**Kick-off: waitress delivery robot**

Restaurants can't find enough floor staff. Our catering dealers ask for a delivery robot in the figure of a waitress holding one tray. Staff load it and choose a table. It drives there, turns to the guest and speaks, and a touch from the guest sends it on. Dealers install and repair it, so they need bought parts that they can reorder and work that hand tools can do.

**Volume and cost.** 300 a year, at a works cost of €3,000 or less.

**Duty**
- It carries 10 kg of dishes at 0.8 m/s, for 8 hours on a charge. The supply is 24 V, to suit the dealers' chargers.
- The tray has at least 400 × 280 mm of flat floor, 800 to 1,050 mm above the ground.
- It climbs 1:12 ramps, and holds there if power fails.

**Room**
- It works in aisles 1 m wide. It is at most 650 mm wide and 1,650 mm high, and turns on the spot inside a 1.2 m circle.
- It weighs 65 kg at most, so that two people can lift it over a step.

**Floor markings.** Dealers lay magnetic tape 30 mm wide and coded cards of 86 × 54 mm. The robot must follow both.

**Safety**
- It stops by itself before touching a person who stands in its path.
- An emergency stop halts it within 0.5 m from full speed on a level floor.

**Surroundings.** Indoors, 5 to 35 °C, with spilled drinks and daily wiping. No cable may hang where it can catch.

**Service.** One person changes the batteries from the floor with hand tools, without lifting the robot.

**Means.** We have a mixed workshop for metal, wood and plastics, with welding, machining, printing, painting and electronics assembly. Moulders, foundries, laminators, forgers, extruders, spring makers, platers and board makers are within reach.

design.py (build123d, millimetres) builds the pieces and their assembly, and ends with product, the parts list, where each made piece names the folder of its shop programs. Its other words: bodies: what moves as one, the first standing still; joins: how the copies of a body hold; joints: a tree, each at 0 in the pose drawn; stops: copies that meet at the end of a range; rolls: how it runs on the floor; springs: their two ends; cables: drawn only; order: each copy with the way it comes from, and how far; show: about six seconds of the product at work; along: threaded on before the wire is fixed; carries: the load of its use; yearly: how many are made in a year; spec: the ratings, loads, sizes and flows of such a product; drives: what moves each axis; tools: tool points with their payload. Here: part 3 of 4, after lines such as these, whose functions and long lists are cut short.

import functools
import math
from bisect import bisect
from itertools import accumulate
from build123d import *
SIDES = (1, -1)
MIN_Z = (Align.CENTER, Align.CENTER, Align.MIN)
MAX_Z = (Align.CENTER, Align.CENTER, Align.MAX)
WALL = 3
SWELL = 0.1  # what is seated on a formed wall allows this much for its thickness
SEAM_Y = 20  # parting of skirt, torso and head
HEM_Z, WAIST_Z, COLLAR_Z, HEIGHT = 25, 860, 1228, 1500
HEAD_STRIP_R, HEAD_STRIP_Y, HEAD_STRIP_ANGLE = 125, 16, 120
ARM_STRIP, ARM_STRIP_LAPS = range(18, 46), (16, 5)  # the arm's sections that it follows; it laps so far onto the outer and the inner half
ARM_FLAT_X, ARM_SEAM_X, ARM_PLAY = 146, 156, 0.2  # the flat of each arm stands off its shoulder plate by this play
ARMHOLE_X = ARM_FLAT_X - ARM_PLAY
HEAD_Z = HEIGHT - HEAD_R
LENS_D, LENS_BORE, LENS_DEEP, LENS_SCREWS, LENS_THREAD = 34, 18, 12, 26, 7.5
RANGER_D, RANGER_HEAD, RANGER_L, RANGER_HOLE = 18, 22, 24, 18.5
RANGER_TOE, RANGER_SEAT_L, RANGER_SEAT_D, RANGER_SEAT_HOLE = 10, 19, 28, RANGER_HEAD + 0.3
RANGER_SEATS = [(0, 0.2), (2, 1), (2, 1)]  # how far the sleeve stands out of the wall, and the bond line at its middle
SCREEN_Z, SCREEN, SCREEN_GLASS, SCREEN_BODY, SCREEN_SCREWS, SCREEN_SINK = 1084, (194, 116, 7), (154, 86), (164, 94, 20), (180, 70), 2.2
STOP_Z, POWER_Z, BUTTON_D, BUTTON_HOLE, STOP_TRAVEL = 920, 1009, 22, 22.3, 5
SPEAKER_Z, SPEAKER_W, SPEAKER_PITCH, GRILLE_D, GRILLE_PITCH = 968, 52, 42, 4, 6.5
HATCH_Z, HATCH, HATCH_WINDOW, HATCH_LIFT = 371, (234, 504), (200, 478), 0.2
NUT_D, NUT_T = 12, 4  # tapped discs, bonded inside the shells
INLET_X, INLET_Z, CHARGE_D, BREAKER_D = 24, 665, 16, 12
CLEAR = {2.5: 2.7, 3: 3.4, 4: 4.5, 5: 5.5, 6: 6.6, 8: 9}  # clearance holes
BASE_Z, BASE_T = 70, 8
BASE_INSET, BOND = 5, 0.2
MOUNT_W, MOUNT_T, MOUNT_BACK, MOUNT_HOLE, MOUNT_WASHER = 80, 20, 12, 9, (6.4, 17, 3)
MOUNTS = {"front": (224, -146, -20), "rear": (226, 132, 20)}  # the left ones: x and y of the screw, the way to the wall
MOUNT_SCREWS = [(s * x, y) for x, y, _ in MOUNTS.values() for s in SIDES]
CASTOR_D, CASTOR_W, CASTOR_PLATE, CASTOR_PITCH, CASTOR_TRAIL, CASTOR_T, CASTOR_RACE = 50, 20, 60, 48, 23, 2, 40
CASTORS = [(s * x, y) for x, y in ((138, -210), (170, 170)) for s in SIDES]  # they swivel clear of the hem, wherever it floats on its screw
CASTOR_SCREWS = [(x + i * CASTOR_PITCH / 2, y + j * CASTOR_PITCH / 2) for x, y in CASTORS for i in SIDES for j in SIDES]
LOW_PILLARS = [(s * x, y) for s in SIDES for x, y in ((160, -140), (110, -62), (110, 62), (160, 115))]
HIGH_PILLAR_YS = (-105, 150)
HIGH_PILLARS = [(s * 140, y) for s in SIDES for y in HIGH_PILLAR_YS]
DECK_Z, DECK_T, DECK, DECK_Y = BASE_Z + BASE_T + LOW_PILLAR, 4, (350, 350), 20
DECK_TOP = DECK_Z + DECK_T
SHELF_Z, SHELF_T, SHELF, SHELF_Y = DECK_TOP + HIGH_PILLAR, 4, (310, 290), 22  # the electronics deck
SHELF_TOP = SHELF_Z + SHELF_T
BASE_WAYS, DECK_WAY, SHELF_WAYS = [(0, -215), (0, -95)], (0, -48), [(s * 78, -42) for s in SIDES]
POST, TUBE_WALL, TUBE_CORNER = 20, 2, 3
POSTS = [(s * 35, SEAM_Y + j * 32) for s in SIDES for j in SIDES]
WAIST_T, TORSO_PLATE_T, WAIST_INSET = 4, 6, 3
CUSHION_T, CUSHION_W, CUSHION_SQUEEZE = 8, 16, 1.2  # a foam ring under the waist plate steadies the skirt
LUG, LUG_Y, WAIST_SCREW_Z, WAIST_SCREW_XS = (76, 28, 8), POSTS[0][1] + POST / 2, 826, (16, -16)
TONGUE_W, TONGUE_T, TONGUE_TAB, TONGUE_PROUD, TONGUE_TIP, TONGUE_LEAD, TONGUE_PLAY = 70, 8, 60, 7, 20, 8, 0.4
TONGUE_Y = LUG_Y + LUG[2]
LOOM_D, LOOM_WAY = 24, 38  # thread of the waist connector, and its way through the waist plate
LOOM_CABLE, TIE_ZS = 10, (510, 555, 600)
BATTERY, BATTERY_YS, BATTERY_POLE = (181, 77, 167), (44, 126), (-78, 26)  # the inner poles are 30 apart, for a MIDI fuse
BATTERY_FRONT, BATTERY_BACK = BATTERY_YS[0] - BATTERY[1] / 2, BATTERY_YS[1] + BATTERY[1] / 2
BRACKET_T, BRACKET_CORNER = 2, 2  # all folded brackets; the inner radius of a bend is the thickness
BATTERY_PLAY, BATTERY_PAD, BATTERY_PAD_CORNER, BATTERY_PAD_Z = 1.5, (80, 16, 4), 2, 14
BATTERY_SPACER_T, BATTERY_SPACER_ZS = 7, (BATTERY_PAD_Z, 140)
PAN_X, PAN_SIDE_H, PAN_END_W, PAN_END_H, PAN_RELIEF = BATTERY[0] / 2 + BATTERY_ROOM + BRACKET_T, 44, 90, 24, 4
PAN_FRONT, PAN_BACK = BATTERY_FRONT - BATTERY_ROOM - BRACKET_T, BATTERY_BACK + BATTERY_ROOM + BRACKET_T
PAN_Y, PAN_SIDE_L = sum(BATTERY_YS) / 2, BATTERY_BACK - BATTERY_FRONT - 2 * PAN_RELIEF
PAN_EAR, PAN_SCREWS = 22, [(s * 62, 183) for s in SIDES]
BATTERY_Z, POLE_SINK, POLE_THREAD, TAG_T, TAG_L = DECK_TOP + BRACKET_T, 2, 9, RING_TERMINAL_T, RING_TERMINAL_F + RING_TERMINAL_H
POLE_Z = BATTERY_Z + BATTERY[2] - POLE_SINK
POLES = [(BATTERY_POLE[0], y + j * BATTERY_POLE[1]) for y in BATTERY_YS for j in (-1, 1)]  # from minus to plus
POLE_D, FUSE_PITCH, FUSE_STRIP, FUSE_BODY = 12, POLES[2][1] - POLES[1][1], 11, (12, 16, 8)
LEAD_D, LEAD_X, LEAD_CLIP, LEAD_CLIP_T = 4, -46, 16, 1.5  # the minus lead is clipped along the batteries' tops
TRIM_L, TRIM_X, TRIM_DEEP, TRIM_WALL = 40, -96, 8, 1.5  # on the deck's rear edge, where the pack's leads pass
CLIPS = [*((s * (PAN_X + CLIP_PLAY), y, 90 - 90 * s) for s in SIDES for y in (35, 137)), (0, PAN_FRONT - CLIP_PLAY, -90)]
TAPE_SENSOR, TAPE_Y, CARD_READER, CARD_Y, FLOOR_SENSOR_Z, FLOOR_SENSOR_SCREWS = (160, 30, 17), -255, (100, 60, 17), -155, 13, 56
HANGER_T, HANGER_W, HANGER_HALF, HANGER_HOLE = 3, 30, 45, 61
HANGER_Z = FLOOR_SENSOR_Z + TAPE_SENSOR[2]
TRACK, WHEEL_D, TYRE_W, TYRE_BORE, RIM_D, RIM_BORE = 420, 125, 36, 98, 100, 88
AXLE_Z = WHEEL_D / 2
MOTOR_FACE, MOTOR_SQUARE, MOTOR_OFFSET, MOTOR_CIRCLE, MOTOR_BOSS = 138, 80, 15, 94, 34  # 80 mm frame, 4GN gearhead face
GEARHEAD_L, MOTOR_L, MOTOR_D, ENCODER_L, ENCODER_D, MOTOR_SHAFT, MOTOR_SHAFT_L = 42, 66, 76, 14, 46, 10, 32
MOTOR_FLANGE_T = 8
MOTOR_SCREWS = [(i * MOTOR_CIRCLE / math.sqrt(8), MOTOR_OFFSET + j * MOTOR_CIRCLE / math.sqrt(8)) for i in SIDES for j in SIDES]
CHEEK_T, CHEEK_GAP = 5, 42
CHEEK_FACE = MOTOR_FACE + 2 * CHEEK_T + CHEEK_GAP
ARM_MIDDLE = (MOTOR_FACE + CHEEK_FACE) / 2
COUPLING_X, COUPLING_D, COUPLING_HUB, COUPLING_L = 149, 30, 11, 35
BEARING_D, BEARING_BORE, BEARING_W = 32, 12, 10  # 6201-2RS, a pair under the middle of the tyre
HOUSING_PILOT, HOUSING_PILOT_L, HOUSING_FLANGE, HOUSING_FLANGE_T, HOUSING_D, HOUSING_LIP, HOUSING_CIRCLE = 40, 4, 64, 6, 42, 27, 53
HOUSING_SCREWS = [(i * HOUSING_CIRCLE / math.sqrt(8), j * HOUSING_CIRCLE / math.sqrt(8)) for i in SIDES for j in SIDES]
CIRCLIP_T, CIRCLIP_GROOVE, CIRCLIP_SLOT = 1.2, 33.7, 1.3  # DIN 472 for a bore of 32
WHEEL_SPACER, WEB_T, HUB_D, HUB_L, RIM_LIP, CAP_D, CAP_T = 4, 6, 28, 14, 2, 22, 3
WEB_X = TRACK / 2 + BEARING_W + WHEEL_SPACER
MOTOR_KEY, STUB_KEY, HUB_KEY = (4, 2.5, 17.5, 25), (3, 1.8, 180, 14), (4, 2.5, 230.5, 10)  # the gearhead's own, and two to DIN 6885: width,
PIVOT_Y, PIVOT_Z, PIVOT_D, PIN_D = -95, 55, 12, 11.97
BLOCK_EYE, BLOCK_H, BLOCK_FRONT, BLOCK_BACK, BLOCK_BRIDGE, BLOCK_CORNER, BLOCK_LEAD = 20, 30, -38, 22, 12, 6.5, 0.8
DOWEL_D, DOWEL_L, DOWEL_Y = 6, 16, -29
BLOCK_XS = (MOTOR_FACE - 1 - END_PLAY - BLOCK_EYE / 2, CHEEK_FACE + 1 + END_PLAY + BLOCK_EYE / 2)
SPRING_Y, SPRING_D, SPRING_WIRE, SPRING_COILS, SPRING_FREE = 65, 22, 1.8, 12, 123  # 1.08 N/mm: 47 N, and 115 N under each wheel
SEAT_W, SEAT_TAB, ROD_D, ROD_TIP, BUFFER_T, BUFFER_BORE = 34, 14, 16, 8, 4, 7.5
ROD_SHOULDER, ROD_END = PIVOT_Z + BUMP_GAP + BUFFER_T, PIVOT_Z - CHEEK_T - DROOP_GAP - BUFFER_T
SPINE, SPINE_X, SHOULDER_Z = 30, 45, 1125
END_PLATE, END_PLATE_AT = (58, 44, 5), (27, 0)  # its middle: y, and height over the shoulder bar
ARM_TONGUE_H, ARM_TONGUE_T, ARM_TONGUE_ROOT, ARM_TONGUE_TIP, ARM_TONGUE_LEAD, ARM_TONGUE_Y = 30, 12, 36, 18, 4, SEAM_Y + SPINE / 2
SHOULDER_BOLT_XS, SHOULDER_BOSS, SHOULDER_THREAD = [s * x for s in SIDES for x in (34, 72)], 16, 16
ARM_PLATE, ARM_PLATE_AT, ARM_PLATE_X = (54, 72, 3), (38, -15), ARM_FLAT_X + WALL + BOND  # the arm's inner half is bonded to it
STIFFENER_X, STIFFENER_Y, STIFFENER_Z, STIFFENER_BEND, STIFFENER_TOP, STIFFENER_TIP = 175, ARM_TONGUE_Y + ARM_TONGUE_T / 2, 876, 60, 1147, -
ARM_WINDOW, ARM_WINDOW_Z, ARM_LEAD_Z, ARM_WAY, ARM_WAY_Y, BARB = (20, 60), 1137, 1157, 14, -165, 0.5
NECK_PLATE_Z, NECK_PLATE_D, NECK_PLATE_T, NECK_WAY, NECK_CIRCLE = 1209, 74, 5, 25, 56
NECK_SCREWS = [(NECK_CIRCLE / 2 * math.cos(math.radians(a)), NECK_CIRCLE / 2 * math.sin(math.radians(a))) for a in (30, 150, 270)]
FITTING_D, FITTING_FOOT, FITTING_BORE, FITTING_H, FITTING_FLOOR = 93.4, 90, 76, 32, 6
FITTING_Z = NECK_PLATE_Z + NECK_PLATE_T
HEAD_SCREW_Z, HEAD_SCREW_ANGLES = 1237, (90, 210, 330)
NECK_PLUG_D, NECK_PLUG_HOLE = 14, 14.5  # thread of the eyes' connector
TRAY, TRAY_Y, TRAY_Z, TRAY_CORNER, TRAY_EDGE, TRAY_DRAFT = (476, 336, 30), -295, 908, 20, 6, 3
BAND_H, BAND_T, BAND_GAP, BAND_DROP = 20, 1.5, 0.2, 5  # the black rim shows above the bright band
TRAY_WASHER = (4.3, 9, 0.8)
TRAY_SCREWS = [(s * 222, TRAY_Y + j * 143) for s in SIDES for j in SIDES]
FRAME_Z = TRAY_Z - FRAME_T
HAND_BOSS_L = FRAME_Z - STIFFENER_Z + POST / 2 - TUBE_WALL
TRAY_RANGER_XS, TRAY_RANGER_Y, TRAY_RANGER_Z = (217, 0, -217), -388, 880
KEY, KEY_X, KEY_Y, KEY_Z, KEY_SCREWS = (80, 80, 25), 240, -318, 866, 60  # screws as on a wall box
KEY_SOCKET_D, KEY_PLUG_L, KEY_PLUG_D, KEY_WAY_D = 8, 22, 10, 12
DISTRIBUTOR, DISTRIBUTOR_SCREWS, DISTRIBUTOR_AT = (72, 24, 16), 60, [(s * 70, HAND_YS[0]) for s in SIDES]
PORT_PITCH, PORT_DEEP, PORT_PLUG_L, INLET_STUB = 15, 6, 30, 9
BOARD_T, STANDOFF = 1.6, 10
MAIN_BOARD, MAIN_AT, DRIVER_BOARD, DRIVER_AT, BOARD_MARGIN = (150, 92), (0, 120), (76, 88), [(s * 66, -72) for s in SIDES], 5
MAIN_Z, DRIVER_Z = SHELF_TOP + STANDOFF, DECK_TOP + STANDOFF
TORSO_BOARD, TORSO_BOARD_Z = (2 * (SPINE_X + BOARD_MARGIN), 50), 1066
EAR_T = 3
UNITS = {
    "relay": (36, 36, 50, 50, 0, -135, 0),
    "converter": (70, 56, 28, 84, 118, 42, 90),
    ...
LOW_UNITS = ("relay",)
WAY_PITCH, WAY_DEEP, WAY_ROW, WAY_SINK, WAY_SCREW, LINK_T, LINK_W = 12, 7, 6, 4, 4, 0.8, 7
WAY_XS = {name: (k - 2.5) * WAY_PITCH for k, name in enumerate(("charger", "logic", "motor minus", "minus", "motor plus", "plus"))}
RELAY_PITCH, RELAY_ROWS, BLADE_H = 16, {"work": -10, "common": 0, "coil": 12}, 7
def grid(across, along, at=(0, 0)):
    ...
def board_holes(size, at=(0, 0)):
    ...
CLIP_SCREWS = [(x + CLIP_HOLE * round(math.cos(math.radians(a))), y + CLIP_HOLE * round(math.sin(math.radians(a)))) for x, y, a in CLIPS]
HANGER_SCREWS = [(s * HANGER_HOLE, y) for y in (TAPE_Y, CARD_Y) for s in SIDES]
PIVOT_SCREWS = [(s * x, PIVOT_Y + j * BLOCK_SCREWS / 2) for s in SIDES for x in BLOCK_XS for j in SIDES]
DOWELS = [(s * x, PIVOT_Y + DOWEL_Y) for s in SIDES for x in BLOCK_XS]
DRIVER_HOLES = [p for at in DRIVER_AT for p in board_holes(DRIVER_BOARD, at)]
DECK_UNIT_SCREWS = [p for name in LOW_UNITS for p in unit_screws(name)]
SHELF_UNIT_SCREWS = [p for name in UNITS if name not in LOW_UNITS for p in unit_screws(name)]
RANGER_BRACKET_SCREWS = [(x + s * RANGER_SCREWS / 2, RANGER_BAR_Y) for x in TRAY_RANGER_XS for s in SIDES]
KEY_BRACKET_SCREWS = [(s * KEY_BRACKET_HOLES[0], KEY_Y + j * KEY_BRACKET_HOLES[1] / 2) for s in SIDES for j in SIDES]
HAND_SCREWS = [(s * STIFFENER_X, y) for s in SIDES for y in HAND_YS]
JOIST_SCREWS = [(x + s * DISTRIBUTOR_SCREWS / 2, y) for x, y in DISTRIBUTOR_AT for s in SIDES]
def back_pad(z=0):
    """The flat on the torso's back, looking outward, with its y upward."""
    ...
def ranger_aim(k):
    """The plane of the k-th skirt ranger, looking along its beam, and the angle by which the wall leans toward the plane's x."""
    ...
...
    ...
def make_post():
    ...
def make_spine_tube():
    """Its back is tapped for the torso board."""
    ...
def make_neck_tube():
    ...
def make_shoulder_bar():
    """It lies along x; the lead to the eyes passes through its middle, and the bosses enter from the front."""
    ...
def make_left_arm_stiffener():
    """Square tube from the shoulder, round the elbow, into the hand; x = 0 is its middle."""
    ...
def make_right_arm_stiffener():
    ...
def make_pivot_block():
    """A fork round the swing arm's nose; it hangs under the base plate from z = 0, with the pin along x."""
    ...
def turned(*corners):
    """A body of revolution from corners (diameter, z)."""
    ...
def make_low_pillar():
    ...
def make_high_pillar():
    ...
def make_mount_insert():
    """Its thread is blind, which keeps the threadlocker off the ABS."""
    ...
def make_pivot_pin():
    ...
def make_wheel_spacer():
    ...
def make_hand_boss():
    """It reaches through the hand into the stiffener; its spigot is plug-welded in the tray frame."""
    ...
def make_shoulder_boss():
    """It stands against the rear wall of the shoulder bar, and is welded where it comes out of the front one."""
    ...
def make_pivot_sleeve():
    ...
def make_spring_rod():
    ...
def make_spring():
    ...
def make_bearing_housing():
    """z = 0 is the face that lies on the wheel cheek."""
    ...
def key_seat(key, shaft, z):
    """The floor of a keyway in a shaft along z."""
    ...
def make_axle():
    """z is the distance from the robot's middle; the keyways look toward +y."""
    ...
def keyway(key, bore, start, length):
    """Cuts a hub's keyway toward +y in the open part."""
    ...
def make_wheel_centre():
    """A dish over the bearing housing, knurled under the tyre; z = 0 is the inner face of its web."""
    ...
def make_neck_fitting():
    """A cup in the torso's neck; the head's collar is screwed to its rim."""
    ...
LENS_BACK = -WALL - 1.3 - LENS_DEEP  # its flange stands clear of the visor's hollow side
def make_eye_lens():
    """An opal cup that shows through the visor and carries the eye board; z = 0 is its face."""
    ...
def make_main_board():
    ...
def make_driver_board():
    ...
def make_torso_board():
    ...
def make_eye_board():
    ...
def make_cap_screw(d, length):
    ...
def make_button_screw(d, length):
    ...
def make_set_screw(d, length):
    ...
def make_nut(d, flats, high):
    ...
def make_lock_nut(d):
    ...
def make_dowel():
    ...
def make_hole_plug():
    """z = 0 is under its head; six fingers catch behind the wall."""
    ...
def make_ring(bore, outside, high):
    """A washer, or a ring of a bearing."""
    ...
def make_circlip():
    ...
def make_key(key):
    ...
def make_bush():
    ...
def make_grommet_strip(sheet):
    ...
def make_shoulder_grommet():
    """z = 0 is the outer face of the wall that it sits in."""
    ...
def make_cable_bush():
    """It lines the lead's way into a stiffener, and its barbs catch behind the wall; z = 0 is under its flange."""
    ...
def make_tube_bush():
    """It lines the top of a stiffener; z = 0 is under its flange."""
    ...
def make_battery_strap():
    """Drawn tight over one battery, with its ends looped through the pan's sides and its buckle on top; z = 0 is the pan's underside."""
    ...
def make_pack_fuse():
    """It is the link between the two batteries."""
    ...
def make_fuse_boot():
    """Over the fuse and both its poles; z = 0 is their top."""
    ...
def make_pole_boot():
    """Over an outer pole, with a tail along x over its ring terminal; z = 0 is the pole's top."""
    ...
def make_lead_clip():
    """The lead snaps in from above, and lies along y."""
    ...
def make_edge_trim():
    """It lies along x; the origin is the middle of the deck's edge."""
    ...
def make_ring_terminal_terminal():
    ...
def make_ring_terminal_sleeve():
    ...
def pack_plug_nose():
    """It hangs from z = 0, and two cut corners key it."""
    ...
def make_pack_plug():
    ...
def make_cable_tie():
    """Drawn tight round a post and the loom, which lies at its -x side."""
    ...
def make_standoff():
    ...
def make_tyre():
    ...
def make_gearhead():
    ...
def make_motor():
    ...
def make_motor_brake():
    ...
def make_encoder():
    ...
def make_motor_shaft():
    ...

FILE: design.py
def make_coupling_hub(turn, key):
    """z = 0 is its back; the keyway looks toward +y and the set screw toward -y."""
    with BuildPart() as hub:
        with BuildSketch(Plane.XY.offset(COUPLING_HUB)):
            with PolarLocations(0, 2, turn):
                Polygon((0, 0), (20, -20 * math.tan(math.pi / 8)), (20, 20 * math.tan(math.pi / 8)), align=None)
            Circle(COUPLING_D / 2, mode=Mode.INTERSECT)
            Circle(9, mode=Mode.SUBTRACT)
        extrude(amount=COUPLING_L - 2 * COUPLING_HUB - 1)
        Cylinder(COUPLING_D / 2, COUPLING_HUB, align=MIN_Z)
        Hole(MOTOR_SHAFT / 2)
        keyway(key, MOTOR_SHAFT, 0, COUPLING_HUB)
        with Locations((0, 0, COUPLING_HUB / 2)):
            Cylinder(2, COUPLING_D, rotation=(90, 0, 0), align=MIN_Z, mode=Mode.SUBTRACT)
    return hub.part


def make_coupling_spider():
    with BuildPart() as spider:
        with BuildSketch():
            with PolarLocations(0, 4, 45):
                Polygon((0, 0), (20, -20 * math.tan(math.pi / 8)), (20, 20 * math.tan(math.pi / 8)), align=None)
            Circle(COUPLING_D / 2, mode=Mode.INTERSECT)
            Circle(8.8)
            Circle(6.8, mode=Mode.SUBTRACT)
        extrude(amount=COUPLING_L - 2 * COUPLING_HUB)
    return spider.part


# The castor's three pieces: z = 0 is the top of its plate, and the wheel trails at -x.
CASTOR_AXLE = (-CASTOR_TRAIL, 0, CASTOR_D / 2 - BASE_Z)


def make_castor_plate():
    with BuildPart() as plate:
        with BuildSketch():
            RectangleRounded(CASTOR_PLATE, CASTOR_PLATE, 5)
            holes({6.2: grid(CASTOR_PITCH, CASTOR_PITCH)})
        extrude(amount=-CASTOR_T)
        add(turned((0, -2), (29, -2), (37, -5.6), (8, -5.6), (8, -12.2), (11.6, -12.2), (7, -14), (0, -14)))  # upper ball race and king pin
    return plate.part


def make_castor_fork():
    crown, inside = -10, CASTOR_W + 5
    with BuildPart() as fork:
        with BuildSketch(Plane.XZ) as side:
            Polygon((CASTOR_RACE / 2, crown), (-CASTOR_RACE / 2, crown), (-CASTOR_TRAIL - 10, CASTOR_AXLE[2] - 8), (-CASTOR_TRAIL + 4, CASTOR_AXLE[2] - 8), (CASTOR_RACE / 2, crown - 8), align=None)
            fillet(side.vertices().group_by(Axis.Y)[0], 4)
        extrude(amount=inside / 2 + CASTOR_T, both=True)
        with Locations((0, 0, crown - CASTOR_T)):
            Box(100, inside, 100, align=MAX_Z, mode=Mode.SUBTRACT)
        add(turned((0, crown), (CASTOR_RACE, crown), (37, -5.7), (0, -5.7)))  # lower ball race
        with Locations((0, 0, crown)):
            Cylinder(4.1, 12, mode=Mode.SUBTRACT)
        with Locations(CASTOR_AXLE):
            Cylinder(3, inside + 2 * CASTOR_T + 9, rotation=(90, 0, 0))
        for s in SIDES:  # bolt head and nut
            with BuildSketch(Plane(Vector(CASTOR_AXLE) + Vector(0, s * (inside / 2 + CASTOR_T), 0), (1, 0, 0), (0, s, 0))):
                RegularPolygon(4.8, 6, major_radius=False)
            extrude(amount=4)
    return fork.part


def make_castor_wheel():
    w = CASTOR_W / 2
    with BuildPart() as wheel:
        with Locations(Location(CASTOR_AXLE, (90, 0, 0))):
            Cylinder(CASTOR_D / 2, CASTOR_W)
        fillet(wheel.edges().filter_by(GeomType.CIRCLE), 3)
        for s in SIDES:
            with Locations(Location(CASTOR_AXLE, (90 * s, 0, 0))):
                add(turned((15, 4), (33, 4), (33, w), (15, w)), mode=Mode.SUBTRACT)
        with Locations(Location(CASTOR_AXLE, (90, 0, 0))):
            Cylinder(7.5, CASTOR_W + 4.6)
            Cylinder(3.1, 2 * CASTOR_W, mode=Mode.SUBTRACT)
    return wheel.part


def make_battery():
    length, width, high = BATTERY
    with BuildPart() as battery:
        Box(length, width, high, align=MIN_Z)
        fillet(battery.edges().filter_by(Axis.Z), 4)
        fillet(battery.edges().group_by(Axis.Z)[0], 2)
        with Locations(*[(BATTERY_POLE[0], s * BATTERY_POLE[1], high) for s in SIDES]):  # the poles stand in notches at one end
            Box(26, 26, 14, align=MAX_Z, mode=Mode.SUBTRACT)
            with Locations((0, 0, -POLE_SINK)):
                Cylinder(POLE_D / 2, 12, align=MAX_Z)
                Cylinder(2.5, POLE_THREAD, align=MAX_Z, mode=Mode.SUBTRACT)
    return battery.part


def floor_sensor(size):
    with BuildPart() as sensor:
        Box(*size, align=MIN_Z)
        fillet(sensor.edges().filter_by(Axis.Z), 3)
        with GridLocations(FLOOR_SENSOR_SCREWS, 0, 2, 1):
            Hole(CLEAR[4] / 2)
            Cylinder(4, 5, align=MIN_Z, mode=Mode.SUBTRACT)
    return sensor.part


def make_tape_sensor():
    return floor_sensor(TAPE_SENSOR)


def make_card_reader():
    return floor_sensor(CARD_READER)


def make_ranger():
    """A closed ultrasonic transducer in an M18 barrel; z = 0 is the panel's face."""
    return turned((0, -RANGER_L), (RANGER_D, -RANGER_L), (RANGER_D, 0), (RANGER_HEAD, 0), (RANGER_HEAD, 2), (RANGER_HEAD - 4, 4), (15, 4), (15, 3.2), (0, 3.2))


def make_unit(name):
    """A cased unit along x, with an ear at each end."""
    length, width, high, pitch = UNITS[name][:4]
    with BuildPart() as unit:
        with BuildSketch():
            SlotCenterToCenter(pitch, 12)
            holes({CLEAR[4]: [(s * pitch / 2, 0) for s in SIDES]})
        extrude(amount=EAR_T)
        Box(length, width, high, align=MIN_Z)
        with Locations((0, 0, high)):
            if name == "converter":  # fins
                with GridLocations(0, 5, 1, int(width // 5) - 1):
                    Box(length, 2.5, high / 5, align=MAX_Z, mode=Mode.SUBTRACT)
            elif name == "terminals":  # six ways between barriers, each with two screws
                with GridLocations(WAY_PITCH, 0, len(WAY_XS), 1):
                    Box(10, width, WAY_DEEP, align=MAX_Z, mode=Mode.SUBTRACT)
                    with Locations(*[(0, s * WAY_ROW, -WAY_SINK) for s in SIDES]):
                        Cylinder(3.5, WAY_DEEP - WAY_SINK - LINK_T, align=MAX_Z)
                        Cylinder(WAY_SCREW / 2, WAY_DEEP - WAY_SINK, align=MAX_Z)
            elif name == "relay":  # two blades for each pole, and two for the coil
                for y in RELAY_ROWS.values():
                    with Locations((0, y, 0)), GridLocations(RELAY_PITCH, 0, 2, 1):
                        Box(4.8, 0.8, BLADE_H, align=MIN_Z)
            elif name == "fuse":
                with GridLocations(0, 10, 1, 3):
                    Box(19, 5, 7, align=MIN_Z)
            elif name == "diode":
                with GridLocations(length / 2, 0, 2, 1):
                    Box(0.8, 6.3, BLADE_H, align=MIN_Z)
            elif name == "battery":
                add(pack_plug_nose(), mode=Mode.SUBTRACT)
            elif name == "radio":  # aerial
                with Locations((-10, 0, 0)):
                    Cylinder(3, 50, align=MIN_Z)
    return unit.part


def make_strip_link():
    """Its eyes lie under two neighbouring screws, and its back passes round the barrier; the origin is midway between the screws."""
    gap, reach = WAY_PITCH - LINK_W, UNITS["terminals"][1] / 2 - WAY_ROW + 1
    with BuildPart() as link:
        with BuildSketch():
            Rectangle(WAY_PITCH + LINK_W, reach + LINK_W, align=(Align.CENTER, Align.MIN))
            Rectangle(gap, 2 * reach, mode=Mode.SUBTRACT)
            with GridLocations(WAY_PITCH, 0, 2, 1):
                Circle(LINK_W / 2)
                Circle(WAY_SCREW / 2 + 0.1, mode=Mode.SUBTRACT)
        extrude(amount=LINK_T)
    return link.part


# Panel parts: z = 0 is the panel's face.
def make_screen_case():
    with BuildPart() as case:
        with BuildSketch():
            RectangleRounded(*SCREEN[:2], 8)
        extrude(amount=SCREEN[2])
        chamfer(case.edges().group_by(Axis.Z)[-1], 1.5)
        Box(*SCREEN_BODY, align=MAX_Z)
        with Locations((0, 0, SCREEN[2])):
            Box(*SCREEN_GLASS, 3, align=MAX_Z, mode=Mode.SUBTRACT)
            with Locations(*grid(*SCREEN_SCREWS)):
                CounterBoreHole(CLEAR[4] / 2, 4.1, SCREEN_SINK, SCREEN[2])
    return case.part


def make_screen_glass():
    with BuildPart() as glass:
        with Locations((0, 0, SCREEN[2] - 3)):
            Box(*SCREEN_GLASS, 2, align=MIN_Z)
    return glass.part


def make_stop_body():
    return turned((0, -13), (BUTTON_D, -13), (BUTTON_D, 0), (29.5, 0), (29.5, 10), (27.5, 11), (18.3, 11), (18.3, 10 - STOP_TRAVEL), (0, 10 - STOP_TRAVEL))


def make_stop_head():
    with BuildPart() as head:
        add(turned((0, 10), (18, 10), (18, 20), (40, 20), (40, 39), (0, 39)))
        fillet(head.edges().group_by(Axis.Z)[-1], 9)
    return head.part


def make_stop_nut():
    with BuildPart() as nut:
        with Locations((0, 0, -2)):
            Cylinder(14.5, 6, align=MAX_Z)
            with PolarLocations(14.5, 12):
                Cylinder(1.45, 6, align=MAX_Z, mode=Mode.SUBTRACT)
        Hole(BUTTON_D / 2)
    return nut.part


def make_stop_contacts():
    with BuildPart() as contacts:
        with Locations((0, 0, -13)):
            Box(29.5, 29.5, 6, align=MAX_Z)
            with GridLocations(10, 0, 2, 1):
                with Locations((0, 0, -6)):
                    Box(9.7, 38, 28, align=MAX_Z)
    return contacts.part


def make_power_body():
    return turned((0, -30), (20, -30), (20, -16), (BUTTON_D, -16), (BUTTON_D, 0), (25, 0), (25, 1.4), (23.4, 2.2), (17.2, 2.2), (17.2, 0), (0, 0))


def make_power_button():
    return turned((0, 0), (17, 0), (17, 2.2), (16.4, 2.5), (0, 2.5))


def make_speaker():
    """z = 0 is the face of its gasket, and the sound goes to +z."""
    with BuildPart() as speaker:
        with BuildSketch():
            RectangleRounded(SPEAKER_W, SPEAKER_W, 5)
            holes({3.6: grid(SPEAKER_PITCH, SPEAKER_PITCH)})
        extrude(amount=-3)
        add(turned((0, -3), (48, -3), (34, -18), (38, -18), (38, -32), (0, -32)))
        add(turned((0, 0), (45, 0), (43, -3), (16, -14), (8, -11), (0, -10)), mode=Mode.SUBTRACT)
    return speaker.part


def make_charge_socket():
    """Put through from behind; its three contacts are sleeves, sunk in the insulator."""
    with BuildPart() as body:
        add(turned((0, -WALL - 7.5), (CHARGE_D, -WALL - 7.5), (CHARGE_D, -WALL - 2.5), (19, -WALL - 2.5), (19, -WALL), (CHARGE_D, -WALL), (CHARGE_D, 8.5), (13.2, 8.5), (13.2, 0), (11.6, 0), (11.6, 8), (0, 8)))
        with PolarLocations(3.4, 3, 30):
            Cylinder(1.1, 8, align=MIN_Z, mode=Mode.SUBTRACT)
            with Locations((0, 0, -WALL - 12)):
                Cylinder(1, 5, align=MIN_Z)
    return body.part


def make_breaker():
    """A push-pull thermal breaker, put through from behind; it is the main switch too."""
    with BuildPart() as breaker:
        add(turned((0, -WALL), (BREAKER_D, -WALL), (BREAKER_D, 7), (7, 7), (7, 12), (9.5, 12), (9.5, 16), (0, 16)))
        with Locations((0, 0, -WALL)):
            Box(20, 30, 30, align=MAX_Z)
    return breaker.part


def make_loom_socket(d):
    """Its flange stands on a plate from z = 0, and its thread of diameter d hangs through."""
    return turned((0, 14), (d - 2, 14), (d - 2, 3), (d + 6, 3), (d + 6, 0), (d, 0), (d, -22), (d - 6, -22), (d - 6, -10), (0, -10))


def make_loom_plug(d):
    return turned((0, -10), (d - 6.2, -10), (d - 6.2, -22), (d, -22), (d, -13), (d + 5, -13), (d + 5, -27), (d - 2, -27), (d - 2, -48), (d / 2 + 3, -58), (0, -58))


def make_key_case():
    with BuildPart() as case:
        with BuildSketch():
            RectangleRounded(*KEY[:2], 3)
        extrude(amount=KEY[2])
        with Locations((0, 0, KEY[2])):
            Box(KEY[0] - 5, KEY[1] - 5, 3, align=MAX_Z, mode=Mode.SUBTRACT)
        with GridLocations(KEY_SCREWS, 0, 2, 1):
            Cylinder(2, 8, align=MIN_Z, mode=Mode.SUBTRACT)
        Cylinder(KEY_SOCKET_D / 2, 9, align=MAX_Z)
    return case.part


def make_key_plug():
    """An angled plug on the socket in the key's back; its lead leaves along x."""
    with BuildPart() as plug:
        add(turned((0, -9), (KEY_SOCKET_D, -9), (KEY_SOCKET_D, -3), (KEY_PLUG_D + 1, -3), (KEY_PLUG_D + 1, -11), (KEY_PLUG_D, -11), (KEY_PLUG_D, -KEY_PLUG_L), (0, -KEY_PLUG_L)))
        with BuildSketch(Plane.YZ):
            with Locations((0, KEY_PLUG_D / 2 - KEY_PLUG_L)):
                Circle(KEY_PLUG_D / 2 - 1)
        extrude(amount=KEY_PLUG_L)
    return plug.part


def make_distributor():
    """It hangs from z = 0; three ports look toward -y, and the inlet toward +y."""
    _, wide, high = DISTRIBUTOR
    with BuildPart() as box:
        Box(*DISTRIBUTOR, align=MAX_Z)
        fillet(box.edges().filter_by(Axis.Z), 4)
        with GridLocations(DISTRIBUTOR_SCREWS, 0, 2, 1):
            Hole(CLEAR[4] / 2)
        with Locations(Plane((0, -wide / 2, -high / 2), (1, 0, 0), (0, -1, 0))), GridLocations(PORT_PITCH, 0, 3, 1):
            Cylinder(KEY_SOCKET_D / 2, PORT_DEEP + 1, align=MAX_Z, mode=Mode.SUBTRACT)
        with Locations(Plane((0, wide / 2, -high / 2), z_dir=(0, 1, 0))):
            Cylinder(KEY_SOCKET_D / 2, INLET_STUB, align=MIN_Z)
    return box.part


def plug_grip():
    """The corners of a straight M8 plug from its ring to its lead."""
    return [(KEY_PLUG_D, 0), (KEY_PLUG_D, 8), (KEY_PLUG_D - 1, 8), (KEY_PLUG_D - 1, PORT_PLUG_L - 8), (6, PORT_PLUG_L), (0, PORT_PLUG_L)]


def make_port_plug():
    return turned((0, -PORT_DEEP), (KEY_SOCKET_D, -PORT_DEEP), (KEY_SOCKET_D, 0), *plug_grip())

def make_port_cap():
    return turned((0, -PORT_DEEP), (KEY_SOCKET_D, -PORT_DEEP), (KEY_SOCKET_D, 0), (KEY_PLUG_D, 0), (KEY_PLUG_D, 4), (0, 4))


def make_arm_plug():
    return turned((0, PORT_DEEP), (KEY_SOCKET_D, PORT_DEEP), (KEY_SOCKET_D, 0), *plug_grip())


def make_key_glass():
    with BuildPart() as glass:
        with Locations((0, 0, KEY[2])):
            Box(KEY[0] - 5, KEY[1] - 5, 3, align=MAX_Z)
        add(make_key_light(), mode=Mode.SUBTRACT)
    return glass.part


def make_key_light():
    return turned((22, KEY[2] - 1), (32, KEY[2] - 1), (32, KEY[2]), (22, KEY[2]))


# ================================================================ places
def facing(at, toward, x_dir=None):
    return Plane(origin=at, x_dir=x_dir, z_dir=toward).location


def from_above(points, z):
    return [Pos(x, y, z) for x, y in points]


def from_below(points, z):
    return [Pos(x, y, z) * Rot(180, 0, 0) for x, y in points]


def panel(plane, points=((0, 0),), z=0, inside=False):
    """Places on a plane that looks outward; inside: turned round, for what is put in from behind."""
    return [plane.location * place for place in (from_below if inside else from_above)(points, z)]


def axles(*distances, points=((0, 0),)):
    """Places on the left drive, then on the right one: z points outward and y upward."""
    return [facing((s * x, 0, AXLE_Z), (s, 0, 0), (0, s, 0)) * Pos(*p) for s in SIDES for x in distances for p in points]


def across(middle, t, z):
    """Places of a plate that stands fore and aft at a distance from the robot's middle, left and right."""
    return [facing((s * middle - t / 2, 0, z), (1, 0, 0), (0, 1, 0)) for s in SIDES]


def pivots(x, outward=1):
    return [facing((s * x, PIVOT_Y, PIVOT_Z), (s * outward, 0, 0)) for s in SIDES]


def shoulder_bolts(y, backward=1):
    return [facing((x, y, SHOULDER_Z), (0, backward, 0)) for x in SHOULDER_BOLT_XS]


def mount_places(end):
    x, y, _ = MOUNTS[end]
    return [Pos(x, y, BASE_Z + BASE_T), Pos(-x, y, BASE_Z + BASE_T + MOUNT_T) * Rot(0, 180, 0)]


def unit_place(name):
    *_, x, y, turn = UNITS[name]
    return Pos(x, y, DECK_TOP if name in LOW_UNITS else SHELF_TOP) * Rot(0, 0, turn)


SPRINGS = [(s * ARM_MIDDLE, SPRING_Y) for s in SIDES]
BLOCKS = [(s * x, PIVOT_Y) for s in SIDES for x in BLOCK_XS]
BEARING_XS = (TRACK / 2 - BEARING_W, TRACK / 2)
HUB_XS = (COUPLING_X + COUPLING_HUB / 2, COUPLING_X + COUPLING_L - COUPLING_HUB / 2)
CASTOR_PLACES = [Pos(x, y, BASE_Z) * Rot(0, 0, -90) for x, y in CASTORS]
SENSOR_SCREWS = [(s * FLOOR_SENSOR_SCREWS / 2, y) for y in (TAPE_Y, CARD_Y) for s in SIDES]
MAIN_HOLES = board_holes(MAIN_BOARD, MAIN_AT)
EYE_SCREWS = [(s * LENS_SCREWS / 2, 0) for s in SIDES]
SKIRT_SPOTS = [ranger_aim(k)[0].offset(nose) for k, (nose, _) in enumerate(RANGER_SEATS)]
TRAY_SPOTS = [Plane((x, TRAY_RANGER_Y, TRAY_RANGER_Z), (1, 0, 0), (0, -1, 0)) for x in TRAY_RANGER_XS]
KEY_SPOTS = [Plane((s * KEY_X, KEY_Y, KEY_Z), (0, s, 0), (s, 0, 0)) for s in SIDES]
PORT_Z = FRAME_Z - DISTRIBUTOR[2] / 2
PORTS = [Plane((x + s * j * PORT_PITCH, y - DISTRIBUTOR[1] / 2, PORT_Z), z_dir=(0, -1, 0)) for (x, y), s in zip(DISTRIBUTOR_AT, SIDES) for j in (1, 0, -1)]  # the last is spare
INLETS = [Plane((x, y + DISTRIBUTOR[1] / 2 + INLET_STUB - PORT_DEEP, PORT_Z), z_dir=(0, 1, 0)) for x, y in DISTRIBUTOR_AT]
SOCKET_AT = Pos(0, SEAM_Y, WAIST_Z + TORSO_PLATE_T)
NECK_SOCKET_AT = Pos(0, SEAM_Y, FITTING_Z) * Rot(180, 0, 0)
TORSO_BOARD_AT = Plane((0, SEAM_Y + SPINE / 2 + STANDOFF, TORSO_BOARD_Z), (-1, 0, 0), (0, 1, 0))
RIBS = [*(Pos(0, y, SHELF_Z) for y in HIGH_PILLAR_YS), *(Pos(s * POSTS[0][0], sum(HIGH_PILLAR_YS) / 2, SHELF_Z) * Rot(0, 0, 90) for s in SIDES)]
SEAMS = [Pos(0, SEAM_Y) * Rot(0, 0, turn) for turn in (0, 180)]
ARM_SEAMS = [Pos(s * (ARM_SEAM_X + (ARM_STRIP_LAPS[0] - ARM_STRIP_LAPS[1]) / 2), 0) * Rot(0, 0, 90) for s in SIDES]
PACK_ENDS = [Pos(*POLES[k], POLE_Z) * Rot(0, 0, turn) for k, turn in ((0, -90), (3, 90))]
PAD_Z = DECK_TOP + BATTERY_PAD_Z
PAN_PADS = [
    *(Plane((s * (PAN_X - BRACKET_T), PAN_Y, PAD_Z), (0, 1, 0), (-s, 0, 0)) for s in SIDES),
    *(Plane((0, y + s * BRACKET_T, PAD_Z), (1, 0, 0), (0, s, 0)) for y, s in zip((PAN_FRONT, PAN_BACK), SIDES)),
]
RANGER_NUT = (RANGER_D, 24, 4)
STRIP_LINKS = [((WAY_XS[pole] + WAY_XS[f"motor {pole}"]) / 2, WAY_ROW) for pole in ("plus", "minus")]

if __name__ == "__main__":
    assembly = Compound(children=[
        # chassis
        Pos(0, 0, BASE_Z) * make_base_plate(),  # Base plate-1
        *[place * make_castor_plate() for place in CASTOR_PLACES],  # Castor plate
        *[place * make_castor_fork() for place in CASTOR_PLACES],  # Castor fork
        *[place * make_castor_wheel() for place in CASTOR_PLACES],  # Castor wheel
        *[place * make_cap_screw(6, 10) for place in from_below(CASTOR_SCREWS, BASE_Z - CASTOR_T)],  # Castor screw
        *[place * make_grommet_strip(BASE_T) for place in from_above(BASE_WAYS, BASE_Z)],  # Base grommet
        *[Pos(0, y, HANGER_Z) * make_sensor_hanger() for y in (TAPE_Y, CARD_Y)],  # Sensor hanger
        *[place * make_cap_screw(5, 10) for place in from_below(HANGER_SCREWS, BASE_Z - HANGER_T)],  # Hanger screw
        Pos(0, TAPE_Y, FLOOR_SENSOR_Z) * make_tape_sensor(),  # Tape sensor-1
        Pos(0, CARD_Y, FLOOR_SENSOR_Z) * make_card_reader(),  # Card reader-1
        *[place * make_cap_screw(4, 20) for place in from_below(SENSOR_SCREWS, FLOOR_SENSOR_Z + 5)],  # Sensor screw
        *[place * make_lock_nut(4) for place in from_above(SENSOR_SCREWS, HANGER_Z + HANGER_T)],  # Sensor nut
        # swing arms
        *[Pos(s * ARM_MIDDLE, PIVOT_Y, BASE_Z) * make_pivot_block() for s in SIDES],  # Pivot block
        *[place * make_dowel() for place in from_above(DOWELS, BASE_Z + DOWEL_D - DOWEL_L)],  # Block dowel
        *[place * make_cap_screw(6, 16) for place in from_above(PIVOT_SCREWS, BASE_Z + BASE_T)],  # Block screw
        *[place * make_pivot_pin() for place in pivots(BLOCK_XS[0] - BLOCK_EYE / 2)],  # Pivot pin
        *[place * make_set_screw(5, 10) for place in from_below(BLOCKS, PIVOT_Z - PIN_D / 2 - 10)],  # Pin set screw
        *[place * make_motor_cheek() for place in across(MOTOR_FACE + CHEEK_T / 2, CHEEK_T, AXLE_Z)],  # Motor cheek
        *[place * make_wheel_cheek() for place in across(CHEEK_FACE - CHEEK_T / 2, CHEEK_T, AXLE_Z)],  # Wheel cheek
        *[place * make_pivot_sleeve() for place in pivots(MOTOR_FACE)],  # Pivot sleeve
        *[place * make_spring_seat() for place in from_above(SPRINGS, PIVOT_Z - CHEEK_T)],  # Spring seat
        *[place * make_bush() for place in pivots(MOTOR_FACE, -1)],  # Inner bush
        *[place * make_bush() for place in pivots(CHEEK_FACE)],  # Outer bush
        *[place * make_spring() for place in from_above(SPRINGS, PIVOT_Z)],  # Spring
        *[place * make_spring_rod() for place in from_above(SPRINGS, ROD_END)],  # Spring rod
        *[place * make_cap_screw(6, 12) for place in from_above(SPRINGS, DECK_TOP)],  # Rod screw
        *[place * make_buffer() for place in from_above(SPRINGS, ROD_SHOULDER - BUFFER_T)],  # Bump buffer
        *[place * make_buffer() for place in from_above(SPRINGS, ROD_END)],  # Droop buffer
        *[place * make_ring(5.3, 15, 1) for place in from_below(SPRINGS, ROD_END)],  # Buffer washer
        *[place * make_cap_screw(5, 10) for place in from_below(SPRINGS, ROD_END - 1)],  # Buffer screw
        # drives
        *[place * make_gearhead() for place in axles(MOTOR_FACE)],  # Gearhead
        *[place * make_motor() for place in axles(MOTOR_FACE)],  # Motor
        *[place * make_motor_brake() for place in axles(MOTOR_FACE)],  # Motor brake
        *[place * make_encoder() for place in axles(MOTOR_FACE)],  # Encoder
        *[place * make_motor_shaft() for place in axles(MOTOR_FACE)],  # Motor shaft
        *[place * make_cap_screw(5, 65) for place in axles(MOTOR_FACE + CHEEK_T, points=MOTOR_SCREWS)],  # Motor screw
        *[place * Rot(180, 0, 0) * make_lock_nut(5) for place in axles(MOTOR_FACE - GEARHEAD_L - MOTOR_FLANGE_T, points=MOTOR_SCREWS)],  # Motor nut
        *[place * make_coupling_hub(0, MOTOR_KEY) for place in axles(COUPLING_X)],  # Motor hub
        *[place * make_coupling_spider() for place in axles(COUPLING_X + COUPLING_HUB)],  # Coupling spider
        *[place * Rot(0, 180, 0) * make_coupling_hub(90, STUB_KEY) for place in axles(COUPLING_X + COUPLING_L)],  # Axle hub
        *[place * Rot(90, 0, 0) * make_set_screw(4, 10) for place in axles(*HUB_XS, points=[(0, -COUPLING_D / 2)])],  # Hub set screw
        *[place * make_bearing_housing() for place in axles(CHEEK_FACE)],  # Bearing housing
        *[place * make_cap_screw(5, 12) for place in axles(CHEEK_FACE + HOUSING_FLANGE_T, points=HOUSING_SCREWS)],  # Housing screw
        *[place * make_ring(18.6, BEARING_D, BEARING_W) for place in axles(*BEARING_XS)],  # Bearing outer ring
        *[place * make_ring(BEARING_BORE, 18.4, BEARING_W) for place in axles(*BEARING_XS)],  # Bearing inner ring
        *[place * make_circlip() for place in axles(BEARING_XS[0] - CIRCLIP_T)],  # Circlip
        *[place * make_axle() for place in axles(0)],  # Axle
        *[place * key_seat(STUB_KEY, MOTOR_SHAFT, STUB_KEY[2]).location * make_key(STUB_KEY) for place in axles(0)],  # Coupling key
        *[place * key_seat(HUB_KEY, BEARING_BORE, HUB_KEY[2]).location * make_key(HUB_KEY) for place in axles(0)],  # Wheel key
        *[place * make_wheel_spacer() for place in axles(WEB_X - WHEEL_SPACER)],  # Wheel spacer
        *[place * make_wheel_centre() for place in axles(WEB_X)],  # Wheel centre
        *[place * make_tyre() for place in axles(TRACK / 2)],  # Tyre
        *[place * make_axle_cap() for place in axles(WEB_X + HUB_L)],  # Axle cap
        *[place * make_cap_screw(5, 12) for place in axles(WEB_X + HUB_L + CAP_T)],  # Wheel screw
        # battery deck
        *[place * make_low_pillar() for place in from_above(LOW_PILLARS, BASE_Z + BASE_T)],  # Low pillar
        *[place * make_cap_screw(6, 16) for place in from_below(LOW_PILLARS, BASE_Z)],  # Base screw
        Pos(0, 0, DECK_Z) * make_battery_deck(),  # Battery deck-1
        *[place * make_cap_screw(6, 12) for place in from_above(LOW_PILLARS, DECK_TOP)],  # Deck screw
        Pos(*DECK_WAY, DECK_Z) * make_grommet_strip(DECK_T),  # Deck grommet-1
        Pos(0, PAN_Y, DECK_TOP) * make_battery_pan(),  # Battery pan-1
        *[place * make_cap_screw(5, 8) for place in from_above(PAN_SCREWS, BATTERY_Z)],  # Pan screw
        *[Pos(0, y, BATTERY_Z) * make_battery() for y in BATTERY_YS],  # Battery
        *[spot.location * make_battery_pad() for spot in PAN_PADS],  # Battery pad
        *[facing((0, BATTERY_FRONT + BATTERY[1], DECK_TOP + z), (0, 1, 0), (1, 0, 0)) * make_battery_spacer() for z in BATTERY_SPACER_ZS],  # Battery spacer
        Pos(BATTERY_POLE[0], PAN_Y, POLE_Z) * make_pack_fuse(),  # Pack fuse-1
        *[place * make_ring_terminal_terminal() for place in PACK_ENDS],  # Ring terminal
        *[place * make_ring_terminal_sleeve() for place in PACK_ENDS],  # Ring terminal sleeve
        *[place * make_cap_screw(5, 8) for place in from_above(POLES, POLE_Z + TAG_T)],  # Pole screw
        Pos(BATTERY_POLE[0], PAN_Y, POLE_Z) * make_fuse_boot(),  # Fuse boot-1
        *[place * make_pole_boot() for place in PACK_ENDS],  # Pole boot
        *[Pos(LEAD_X, POLES[k][1], BATTERY_Z + BATTERY[2]) * make_lead_clip() for k in (0, 3)],  # Lead clip
        unit_place("battery") * Pos(0, 0, UNITS["battery"][2]) * make_pack_plug(),  # Pack plug-1
        *[Pos(x, y, DECK_TOP) * Rot(0, 0, turn) * make_battery_clip() for x, y, turn in CLIPS],  # Battery clip
        *[place * make_cap_screw(4, 6) for place in from_above(CLIP_SCREWS, DECK_TOP + BRACKET_T)],  # Clip screw
        *[Pos(0, y, DECK_TOP) * make_battery_strap() for y in BATTERY_YS],  # Battery strap
        *[place * make_standoff() for place in from_above(DRIVER_HOLES, DECK_TOP)],  # Driver standoff
        *[place * Rot(0, 0, 180) * make_driver_board() for place in from_above(DRIVER_AT, DRIVER_Z)],  # Driver board
        *[place * make_cap_screw(3, 6) for place in from_above(DRIVER_HOLES, DRIVER_Z + BOARD_T)],  # Driver screw
        unit_place("relay") * make_unit("relay"),  # Stop relay-1
        *[place * make_cap_screw(4, 8) for place in from_above(DECK_UNIT_SCREWS, DECK_TOP + EAR_T)],  # Deck unit screw
        # column and electronics deck
        *[place * make_high_pillar() for place in from_above(HIGH_PILLARS, DECK_TOP)],  # High pillar
        *[place * make_cap_screw(6, 12) for place in from_below(HIGH_PILLARS, DECK_Z)],  # Pillar screw
        Pos(0, 0, SHELF_Z) * make_electronics_deck(),  # Electronics deck-1
        *[place * make_deck_rib() for place in RIBS],  # Deck rib
        *[place * make_cap_screw(6, 16) for place in from_above(HIGH_PILLARS, SHELF_TOP)],  # Column screw
        *[place * make_post() for place in from_above(POSTS, SHELF_TOP)],  # Post
        Pos(0, 0, WAIST_Z - WAIST_T) * make_waist_plate(),  # Waist plate-1
        Pos(0, TONGUE_Y, WAIST_SCREW_Z) * Rot(90, 0, 0) * make_waist_lug(),  # Waist lug-1
        Pos(0, 0, WAIST_Z - WAIST_T - CUSHION_T) * make_waist_cushion(),  # Waist cushion-1
        *[Pos(*POSTS[0], z) * make_cable_tie() for z in TIE_ZS],  # Cable tie
        *[place * make_grommet_strip(SHELF_T) for place in from_above(SHELF_WAYS, SHELF_Z)],  # Column grommet
        Pos(TRIM_X, SHELF_Y + SHELF[1] / 2, SHELF_Z + SHELF_T / 2) * make_edge_trim(),  # Edge trim-1
        *[place * make_standoff() for place in from_above(MAIN_HOLES, SHELF_TOP)],  # Main standoff
        Pos(*MAIN_AT, MAIN_Z) * make_main_board(),  # Main board-1
        *[place * make_cap_screw(3, 6) for place in from_above(MAIN_HOLES, MAIN_Z + BOARD_T)],  # Main board screw
        unit_place("converter") * make_unit("converter"),  # Converter-1
        unit_place("terminals") * make_unit("terminals"),  # Terminal strip-1
        *[unit_place("terminals") * place * make_strip_link() for place in from_above(STRIP_LINKS, UNITS["terminals"][2] - WAY_DEEP)],  # Strip link
        unit_place("fuse") * make_unit("fuse"),  # Fuse holder-1
        unit_place("battery") * make_unit("battery"),  # Pack socket-1
        unit_place("diode") * make_unit("diode"),  # Charging diode-1
        unit_place("sound") * make_unit("sound"),  # Sound module-1
        unit_place("radio") * make_unit("radio"),  # Radio receiver-1
        *[place * make_cap_screw(4, 8) for place in from_above(SHELF_UNIT_SCREWS, SHELF_TOP + EAR_T)],  # Unit screw
        # skirt
        make_skirt_front(),  # Skirt front-1
        make_skirt_back(),  # Skirt back-1
        *[place * make_skirt_strip() for place in SEAMS],  # Skirt strip
        *[place * make_front_skirt_mount() for place in mount_places("front")],  # Front skirt mount
        *[place * make_rear_skirt_mount() for place in mount_places("rear")],  # Rear skirt mount
        *[place * make_mount_insert() for place in from_above(MOUNT_SCREWS, BASE_Z + BASE_T)],  # Mount insert
        *[place * make_ring(*MOUNT_WASHER) for place in from_below(MOUNT_SCREWS, BASE_Z)],  # Mount washer
        *[place * make_cap_screw(6, 20) for place in from_below(MOUNT_SCREWS, BASE_Z - MOUNT_WASHER[2])],  # Mount screw
        *[spot.offset(SWELL / 2).location * make_hole_plug() for spot in PLUG_SPOTS],  # Hole plug
        ranger_aim(0)[0].location * make_apron_seat(),  # Apron seat-1
        *[ranger_aim(k)[0].location * make_groove_seat() for k in (1, 2)],  # Groove seat
        *[spot.location * make_ranger() for spot in SKIRT_SPOTS],  # Skirt ranger
        *[spot.offset(-RANGER_SEAT_L - RANGER_NUT[2]).location * make_nut(*RANGER_NUT) for spot in SKIRT_SPOTS],  # Skirt ranger nut
        make_hatch(),  # Hatch-1
        make_vent_guard(),  # Vent guard-1
        *[spot.offset(-WALL - BOND - NUT_T).location * make_bonded_nut() for spot in HATCH_SPOTS],  # Hatch nut
        *[spot.offset(HATCH_LIFT + WALL + SWELL).location * make_button_screw(4, 12) for spot in HATCH_SPOTS],  # Hatch screw
        CHARGE_AT.offset(-2 * SWELL).location * make_charge_socket(),  # Charging socket-1
        CHARGE_AT.offset(SWELL).location * make_nut(CHARGE_D, 19, 2.5),  # Charging socket nut-1
        BREAKER_AT.offset(-3 * SWELL).location * make_breaker(),  # Main breaker-1
        BREAKER_AT.offset(SWELL).location * make_nut(BREAKER_D, 14, 2),  # Breaker nut-1
        # torso
        Pos(0, 0, WAIST_Z) * make_torso_plate(),  # Torso plate-1
        Pos(0, TONGUE_Y + TONGUE_T, WAIST_SCREW_Z) * Rot(90, 0, 0) * make_waist_tongue(),  # Waist tongue-1
        *[facing((x, TONGUE_Y + TONGUE_T, WAIST_SCREW_Z), (0, 1, 0)) * make_cap_screw(8, 16) for x in WAIST_SCREW_XS],  # Waist screw
        *[Pos(s * SPINE_X, SEAM_Y, WAIST_Z + TORSO_PLATE_T) * make_spine_tube() for s in SIDES],  # Spine tube
        Pos(0, SEAM_Y, SHOULDER_Z) * make_shoulder_bar(),  # Shoulder bar-1
        *[place * make_shoulder_plate() for place in across(ARMHOLE_X - END_PLATE[2] / 2, END_PLATE[2], SHOULDER_Z)],  # Shoulder plate
        *[place * make_shoulder_boss() for place in shoulder_bolts(ARM_TONGUE_Y - TUBE_WALL, -1)],  # Shoulder boss
        Pos(0, SEAM_Y, SHOULDER_Z - SPINE / 2) * Rot(180, 0, 0) * make_shoulder_grommet(),  # Shoulder grommet-1
        Pos(0, SEAM_Y, SHOULDER_Z + SPINE / 2) * make_neck_tube(),  # Neck tube-1
        Pos(0, SEAM_Y, NECK_PLATE_Z) * make_neck_plate(),  # Neck plate-1
        SOCKET_AT * make_loom_socket(LOOM_D),  # Waist socket-1
        SOCKET_AT * Pos(0, 0, -TORSO_PLATE_T - 3) * make_nut(LOOM_D, 30, 3),  # Waist socket nut-1
        SOCKET_AT * make_loom_plug(LOOM_D),  # Waist plug-1
        *[place * make_standoff() for place in panel(TORSO_BOARD_AT, board_holes(TORSO_BOARD), -STANDOFF)],  # Torso standoff
        TORSO_BOARD_AT.location * make_torso_board(),  # Torso board-1
        *[place * make_cap_screw(3, 6) for place in panel(TORSO_BOARD_AT, board_holes(TORSO_BOARD), BOARD_T)],  # Torso board screw
        make_torso_front(),  # Torso front-1
        make_torso_back(),  # Torso back-1
        *[place * make_torso_strip() for place in SEAMS],  # Torso strip
        back_pad(SCREEN_Z).location * make_screen_case(),  # Screen case-1
        back_pad(SCREEN_Z).location * make_screen_glass(),  # Screen glass-1
        *[place * make_bonded_nut() for place in panel(back_pad(SCREEN_Z), grid(*SCREEN_SCREWS), -WALL - SWELL - NUT_T)],  # Screen nut
        *[place * make_button_screw(4, 12) for place in panel(back_pad(SCREEN_Z), grid(*SCREEN_SCREWS), SCREEN[2] - SCREEN_SINK)],  # Screen screw
        STOP_AT.location * make_stop_body(),  # Stop button body-1
        STOP_AT.location * make_stop_head(),  # Stop button head-1
        STOP_AT.offset(2 - WALL).location * make_stop_nut(),  # Stop button nut-1
        STOP_AT.location * make_stop_contacts(),  # Stop button contacts-1
        POWER_AT.location * make_power_body(),  # Power switch-1
        POWER_AT.location * make_power_button(),  # Power button-1
        POWER_AT.offset(-WALL - 3).location * make_nut(BUTTON_D, 25, 3),  # Power switch nut-1
        back_pad(SPEAKER_Z).offset(-WALL).location * make_speaker(),  # Speaker-1
        *[place * make_button_screw(3, 10) for place in panel(back_pad(SPEAKER_Z), grid(SPEAKER_PITCH, SPEAKER_PITCH))],  # Speaker screw
        *[place * make_nut(3, 5.5, 2.4) for place in panel(back_pad(SPEAKER_Z), grid(SPEAKER_PITCH, SPEAKER_PITCH), -WALL - 3, inside=True)],  # Speaker nut
        # arms
        make_left_arm_inner(),  # Left arm inner-1
        make_left_arm_outer(),  # Left arm outer-1
        make_right_arm_inner(),  # Right arm inner-1
        make_right_arm_outer(),  # Right arm outer-1
        *[place * make_elbow_strip() for place in ARM_SEAMS],  # Elbow strip
        *[place * make_crook_strip() for place in ARM_SEAMS],  # Crook strip
        *[facing((s * (STIFFENER_X - POST / 2), ARM_WAY_Y, STIFFENER_Z), (-s, 0, 0)) * make_cable_bush() for s in SIDES],  # Cable bush
        *[Pos(s * STIFFENER_X, STIFFENER_Y, STIFFENER_TOP) * make_tube_bush() for s in SIDES],  # Tube bush
        Pos(STIFFENER_X, 0, 0) * make_left_arm_stiffener(),  # Left arm stiffener-1
        Pos(-STIFFENER_X, 0, 0) * make_right_arm_stiffener(),  # Right arm stiffener-1
        *[Pos(0, STIFFENER_Y, SHOULDER_Z) * Rot(0, 0, turn) * Rot(90, 0, 0) * Pos(0, 0, -ARM_TONGUE_T / 2) * make_arm_tongue() for turn in (0, 180)],  # Arm tongue
        *[place * make_arm_plate() for place in across(ARM_PLATE_X + ARM_PLATE[2] / 2, ARM_PLATE[2], SHOULDER_Z)],  # Arm plate
        *[place * make_cap_screw(8, 25) for place in shoulder_bolts(ARM_TONGUE_Y + ARM_TONGUE_T)],  # Shoulder bolt
        *[place * make_hand_boss() for place in from_above(HAND_SCREWS, FRAME_Z - HAND_BOSS_L)],  # Hand boss
        *[place * make_cap_screw(6, 10) for place in from_below(HAND_SCREWS, STIFFENER_Z - POST / 2)],  # Hand bolt
        # head
        Pos(0, SEAM_Y, FITTING_Z) * make_neck_fitting(),  # Neck fitting-1
        *[Pos(0, SEAM_Y) * place * make_cap_screw(5, 12) for place in from_above(NECK_SCREWS, FITTING_Z + FITTING_FLOOR)],  # Neck screw

        NECK_SOCKET_AT * make_loom_socket(NECK_PLUG_D),  # Neck socket-1
        Pos(0, SEAM_Y, FITTING_Z + FITTING_FLOOR) * make_nut(NECK_PLUG_D, 19, 3),  # Neck socket nut-1
        NECK_SOCKET_AT * make_loom_plug(NECK_PLUG_D),  # Neck plug-1
        make_head_front(),  # Head front-1
        make_head_back(),  # Head back-1
        Pos(0, HEAD_STRIP_Y, HEAD_Z) * make_head_strip(),  # Head strip-1
        *[collar_spot(angle).offset(SWELL).location * make_button_screw(4, 12) for angle in HEAD_SCREW_ANGLES],  # Head screw
        make_visor_ledge(),  # Visor ledge-1
        make_visor(),  # Visor-1
        *[eye(s).location * make_eye_lens() for s in SIDES],  # Eye lens
        *[eye(s).offset(LENS_BACK - BOARD_T).location * make_eye_board() for s in SIDES],  # Eye board
        *[place * make_cap_screw(2.5, 8) for s in SIDES for place in panel(eye(s), EYE_SCREWS, LENS_BACK - BOARD_T, inside=True)],  # Eye screw
        make_scarf(),  # Scarf-1
        # tray
        Pos(0, 0, FRAME_Z) * make_tray_frame(),  # Tray frame-1
        Pos(0, TRAY_Y, TRAY_Z) * make_tray(),  # Tray-1
        Pos(0, TRAY_Y, TRAY_Z + TRAY[2] - BAND_DROP - BAND_H) * make_tray_band(),  # Tray band-1
        *[place * make_ring(*TRAY_WASHER) for place in from_above(TRAY_SCREWS, TRAY_Z + WALL)],  # Tray washer
        *[place * make_button_screw(4, 10) for place in from_above(TRAY_SCREWS, TRAY_Z + WALL + TRAY_WASHER[2])],  # Tray screw
        *[Pos(x, TRAY_RANGER_Y, FRAME_Z) * Rot(0, 0, 90) * make_ranger_bracket() for x in TRAY_RANGER_XS],  # Ranger bracket
        *[Pos(s * KEY_X, KEY_Y, FRAME_Z) * Rot(0, 0, 90 + 90 * s) * make_key_bracket() for s in SIDES],  # Key bracket
        *[place * make_button_screw(4, 6) for place in from_below(RANGER_BRACKET_SCREWS + KEY_BRACKET_SCREWS, FRAME_Z - BRACKET_T)],  # Bracket screw
        *[spot.location * make_ranger() for spot in TRAY_SPOTS],  # Tray ranger
        *[spot.offset(-BRACKET_T - RANGER_NUT[2]).location * make_nut(*RANGER_NUT) for spot in TRAY_SPOTS],  # Tray ranger nut
        *[spot.location * make_key_case() for spot in KEY_SPOTS],  # Return key case
        *[spot.location * make_key_glass() for spot in KEY_SPOTS],  # Return key glass
        *[spot.location * make_key_light() for spot in KEY_SPOTS],  # Return key light
        *[spot.location * Rot(0, 0, 90 + 90 * s) * make_key_plug() for spot, s in zip(KEY_SPOTS, SIDES)],  # Key plug
        *[place * make_button_screw(4, 8) for spot in KEY_SPOTS for place in panel(spot, [(s * KEY_SCREWS / 2, 0) for s in SIDES], -BRACKET_T, inside=True)],  # Return key screw
        *[place * make_distributor() for place in from_above(DISTRIBUTOR_AT, FRAME_Z)],  # Distributor
        *[place * make_cap_screw(4, 20) for place in from_below(JOIST_SCREWS, FRAME_Z - DISTRIBUTOR[2])],  # Distributor screw
        *[port.location * make_port_plug() for port in PORTS[:-1]],  # Port plug
        PORTS[-1].location * make_port_cap(),  # Port cap-1
        *[inlet.location * make_arm_plug() for inlet in INLETS],  # Arm plug
    ])


# ================================================================ the product
def made(names, material, finish, folder=None):
    return {name: {"folder": folder or name.lower().replace(" ", "_"), "material": material, "finish": finish} for name in names}


def standard(size, *names):
    return {name: {"bought": size} for name in names}


def bought(title, material, finish, grams, *threads):
    return {"bought": title, "material": material, "finish": finish, "grams": grams} | ({"threads": list(threads)} if threads else {})


def thread(male, d, pitch, start, end, x=0, y=0):
    return {"male": male, "d": d, "pitch": pitch, "from": [x, y, start], "to": [x, y, end]}


def panel_nut(d, pitch, flats, high, grams):
    return bought(f"thin panel nut M{d}x{pitch}, hexagon {flats}, {high} thick, brass", "brass", "nickel", grams, thread(False, d, pitch, 0, high))
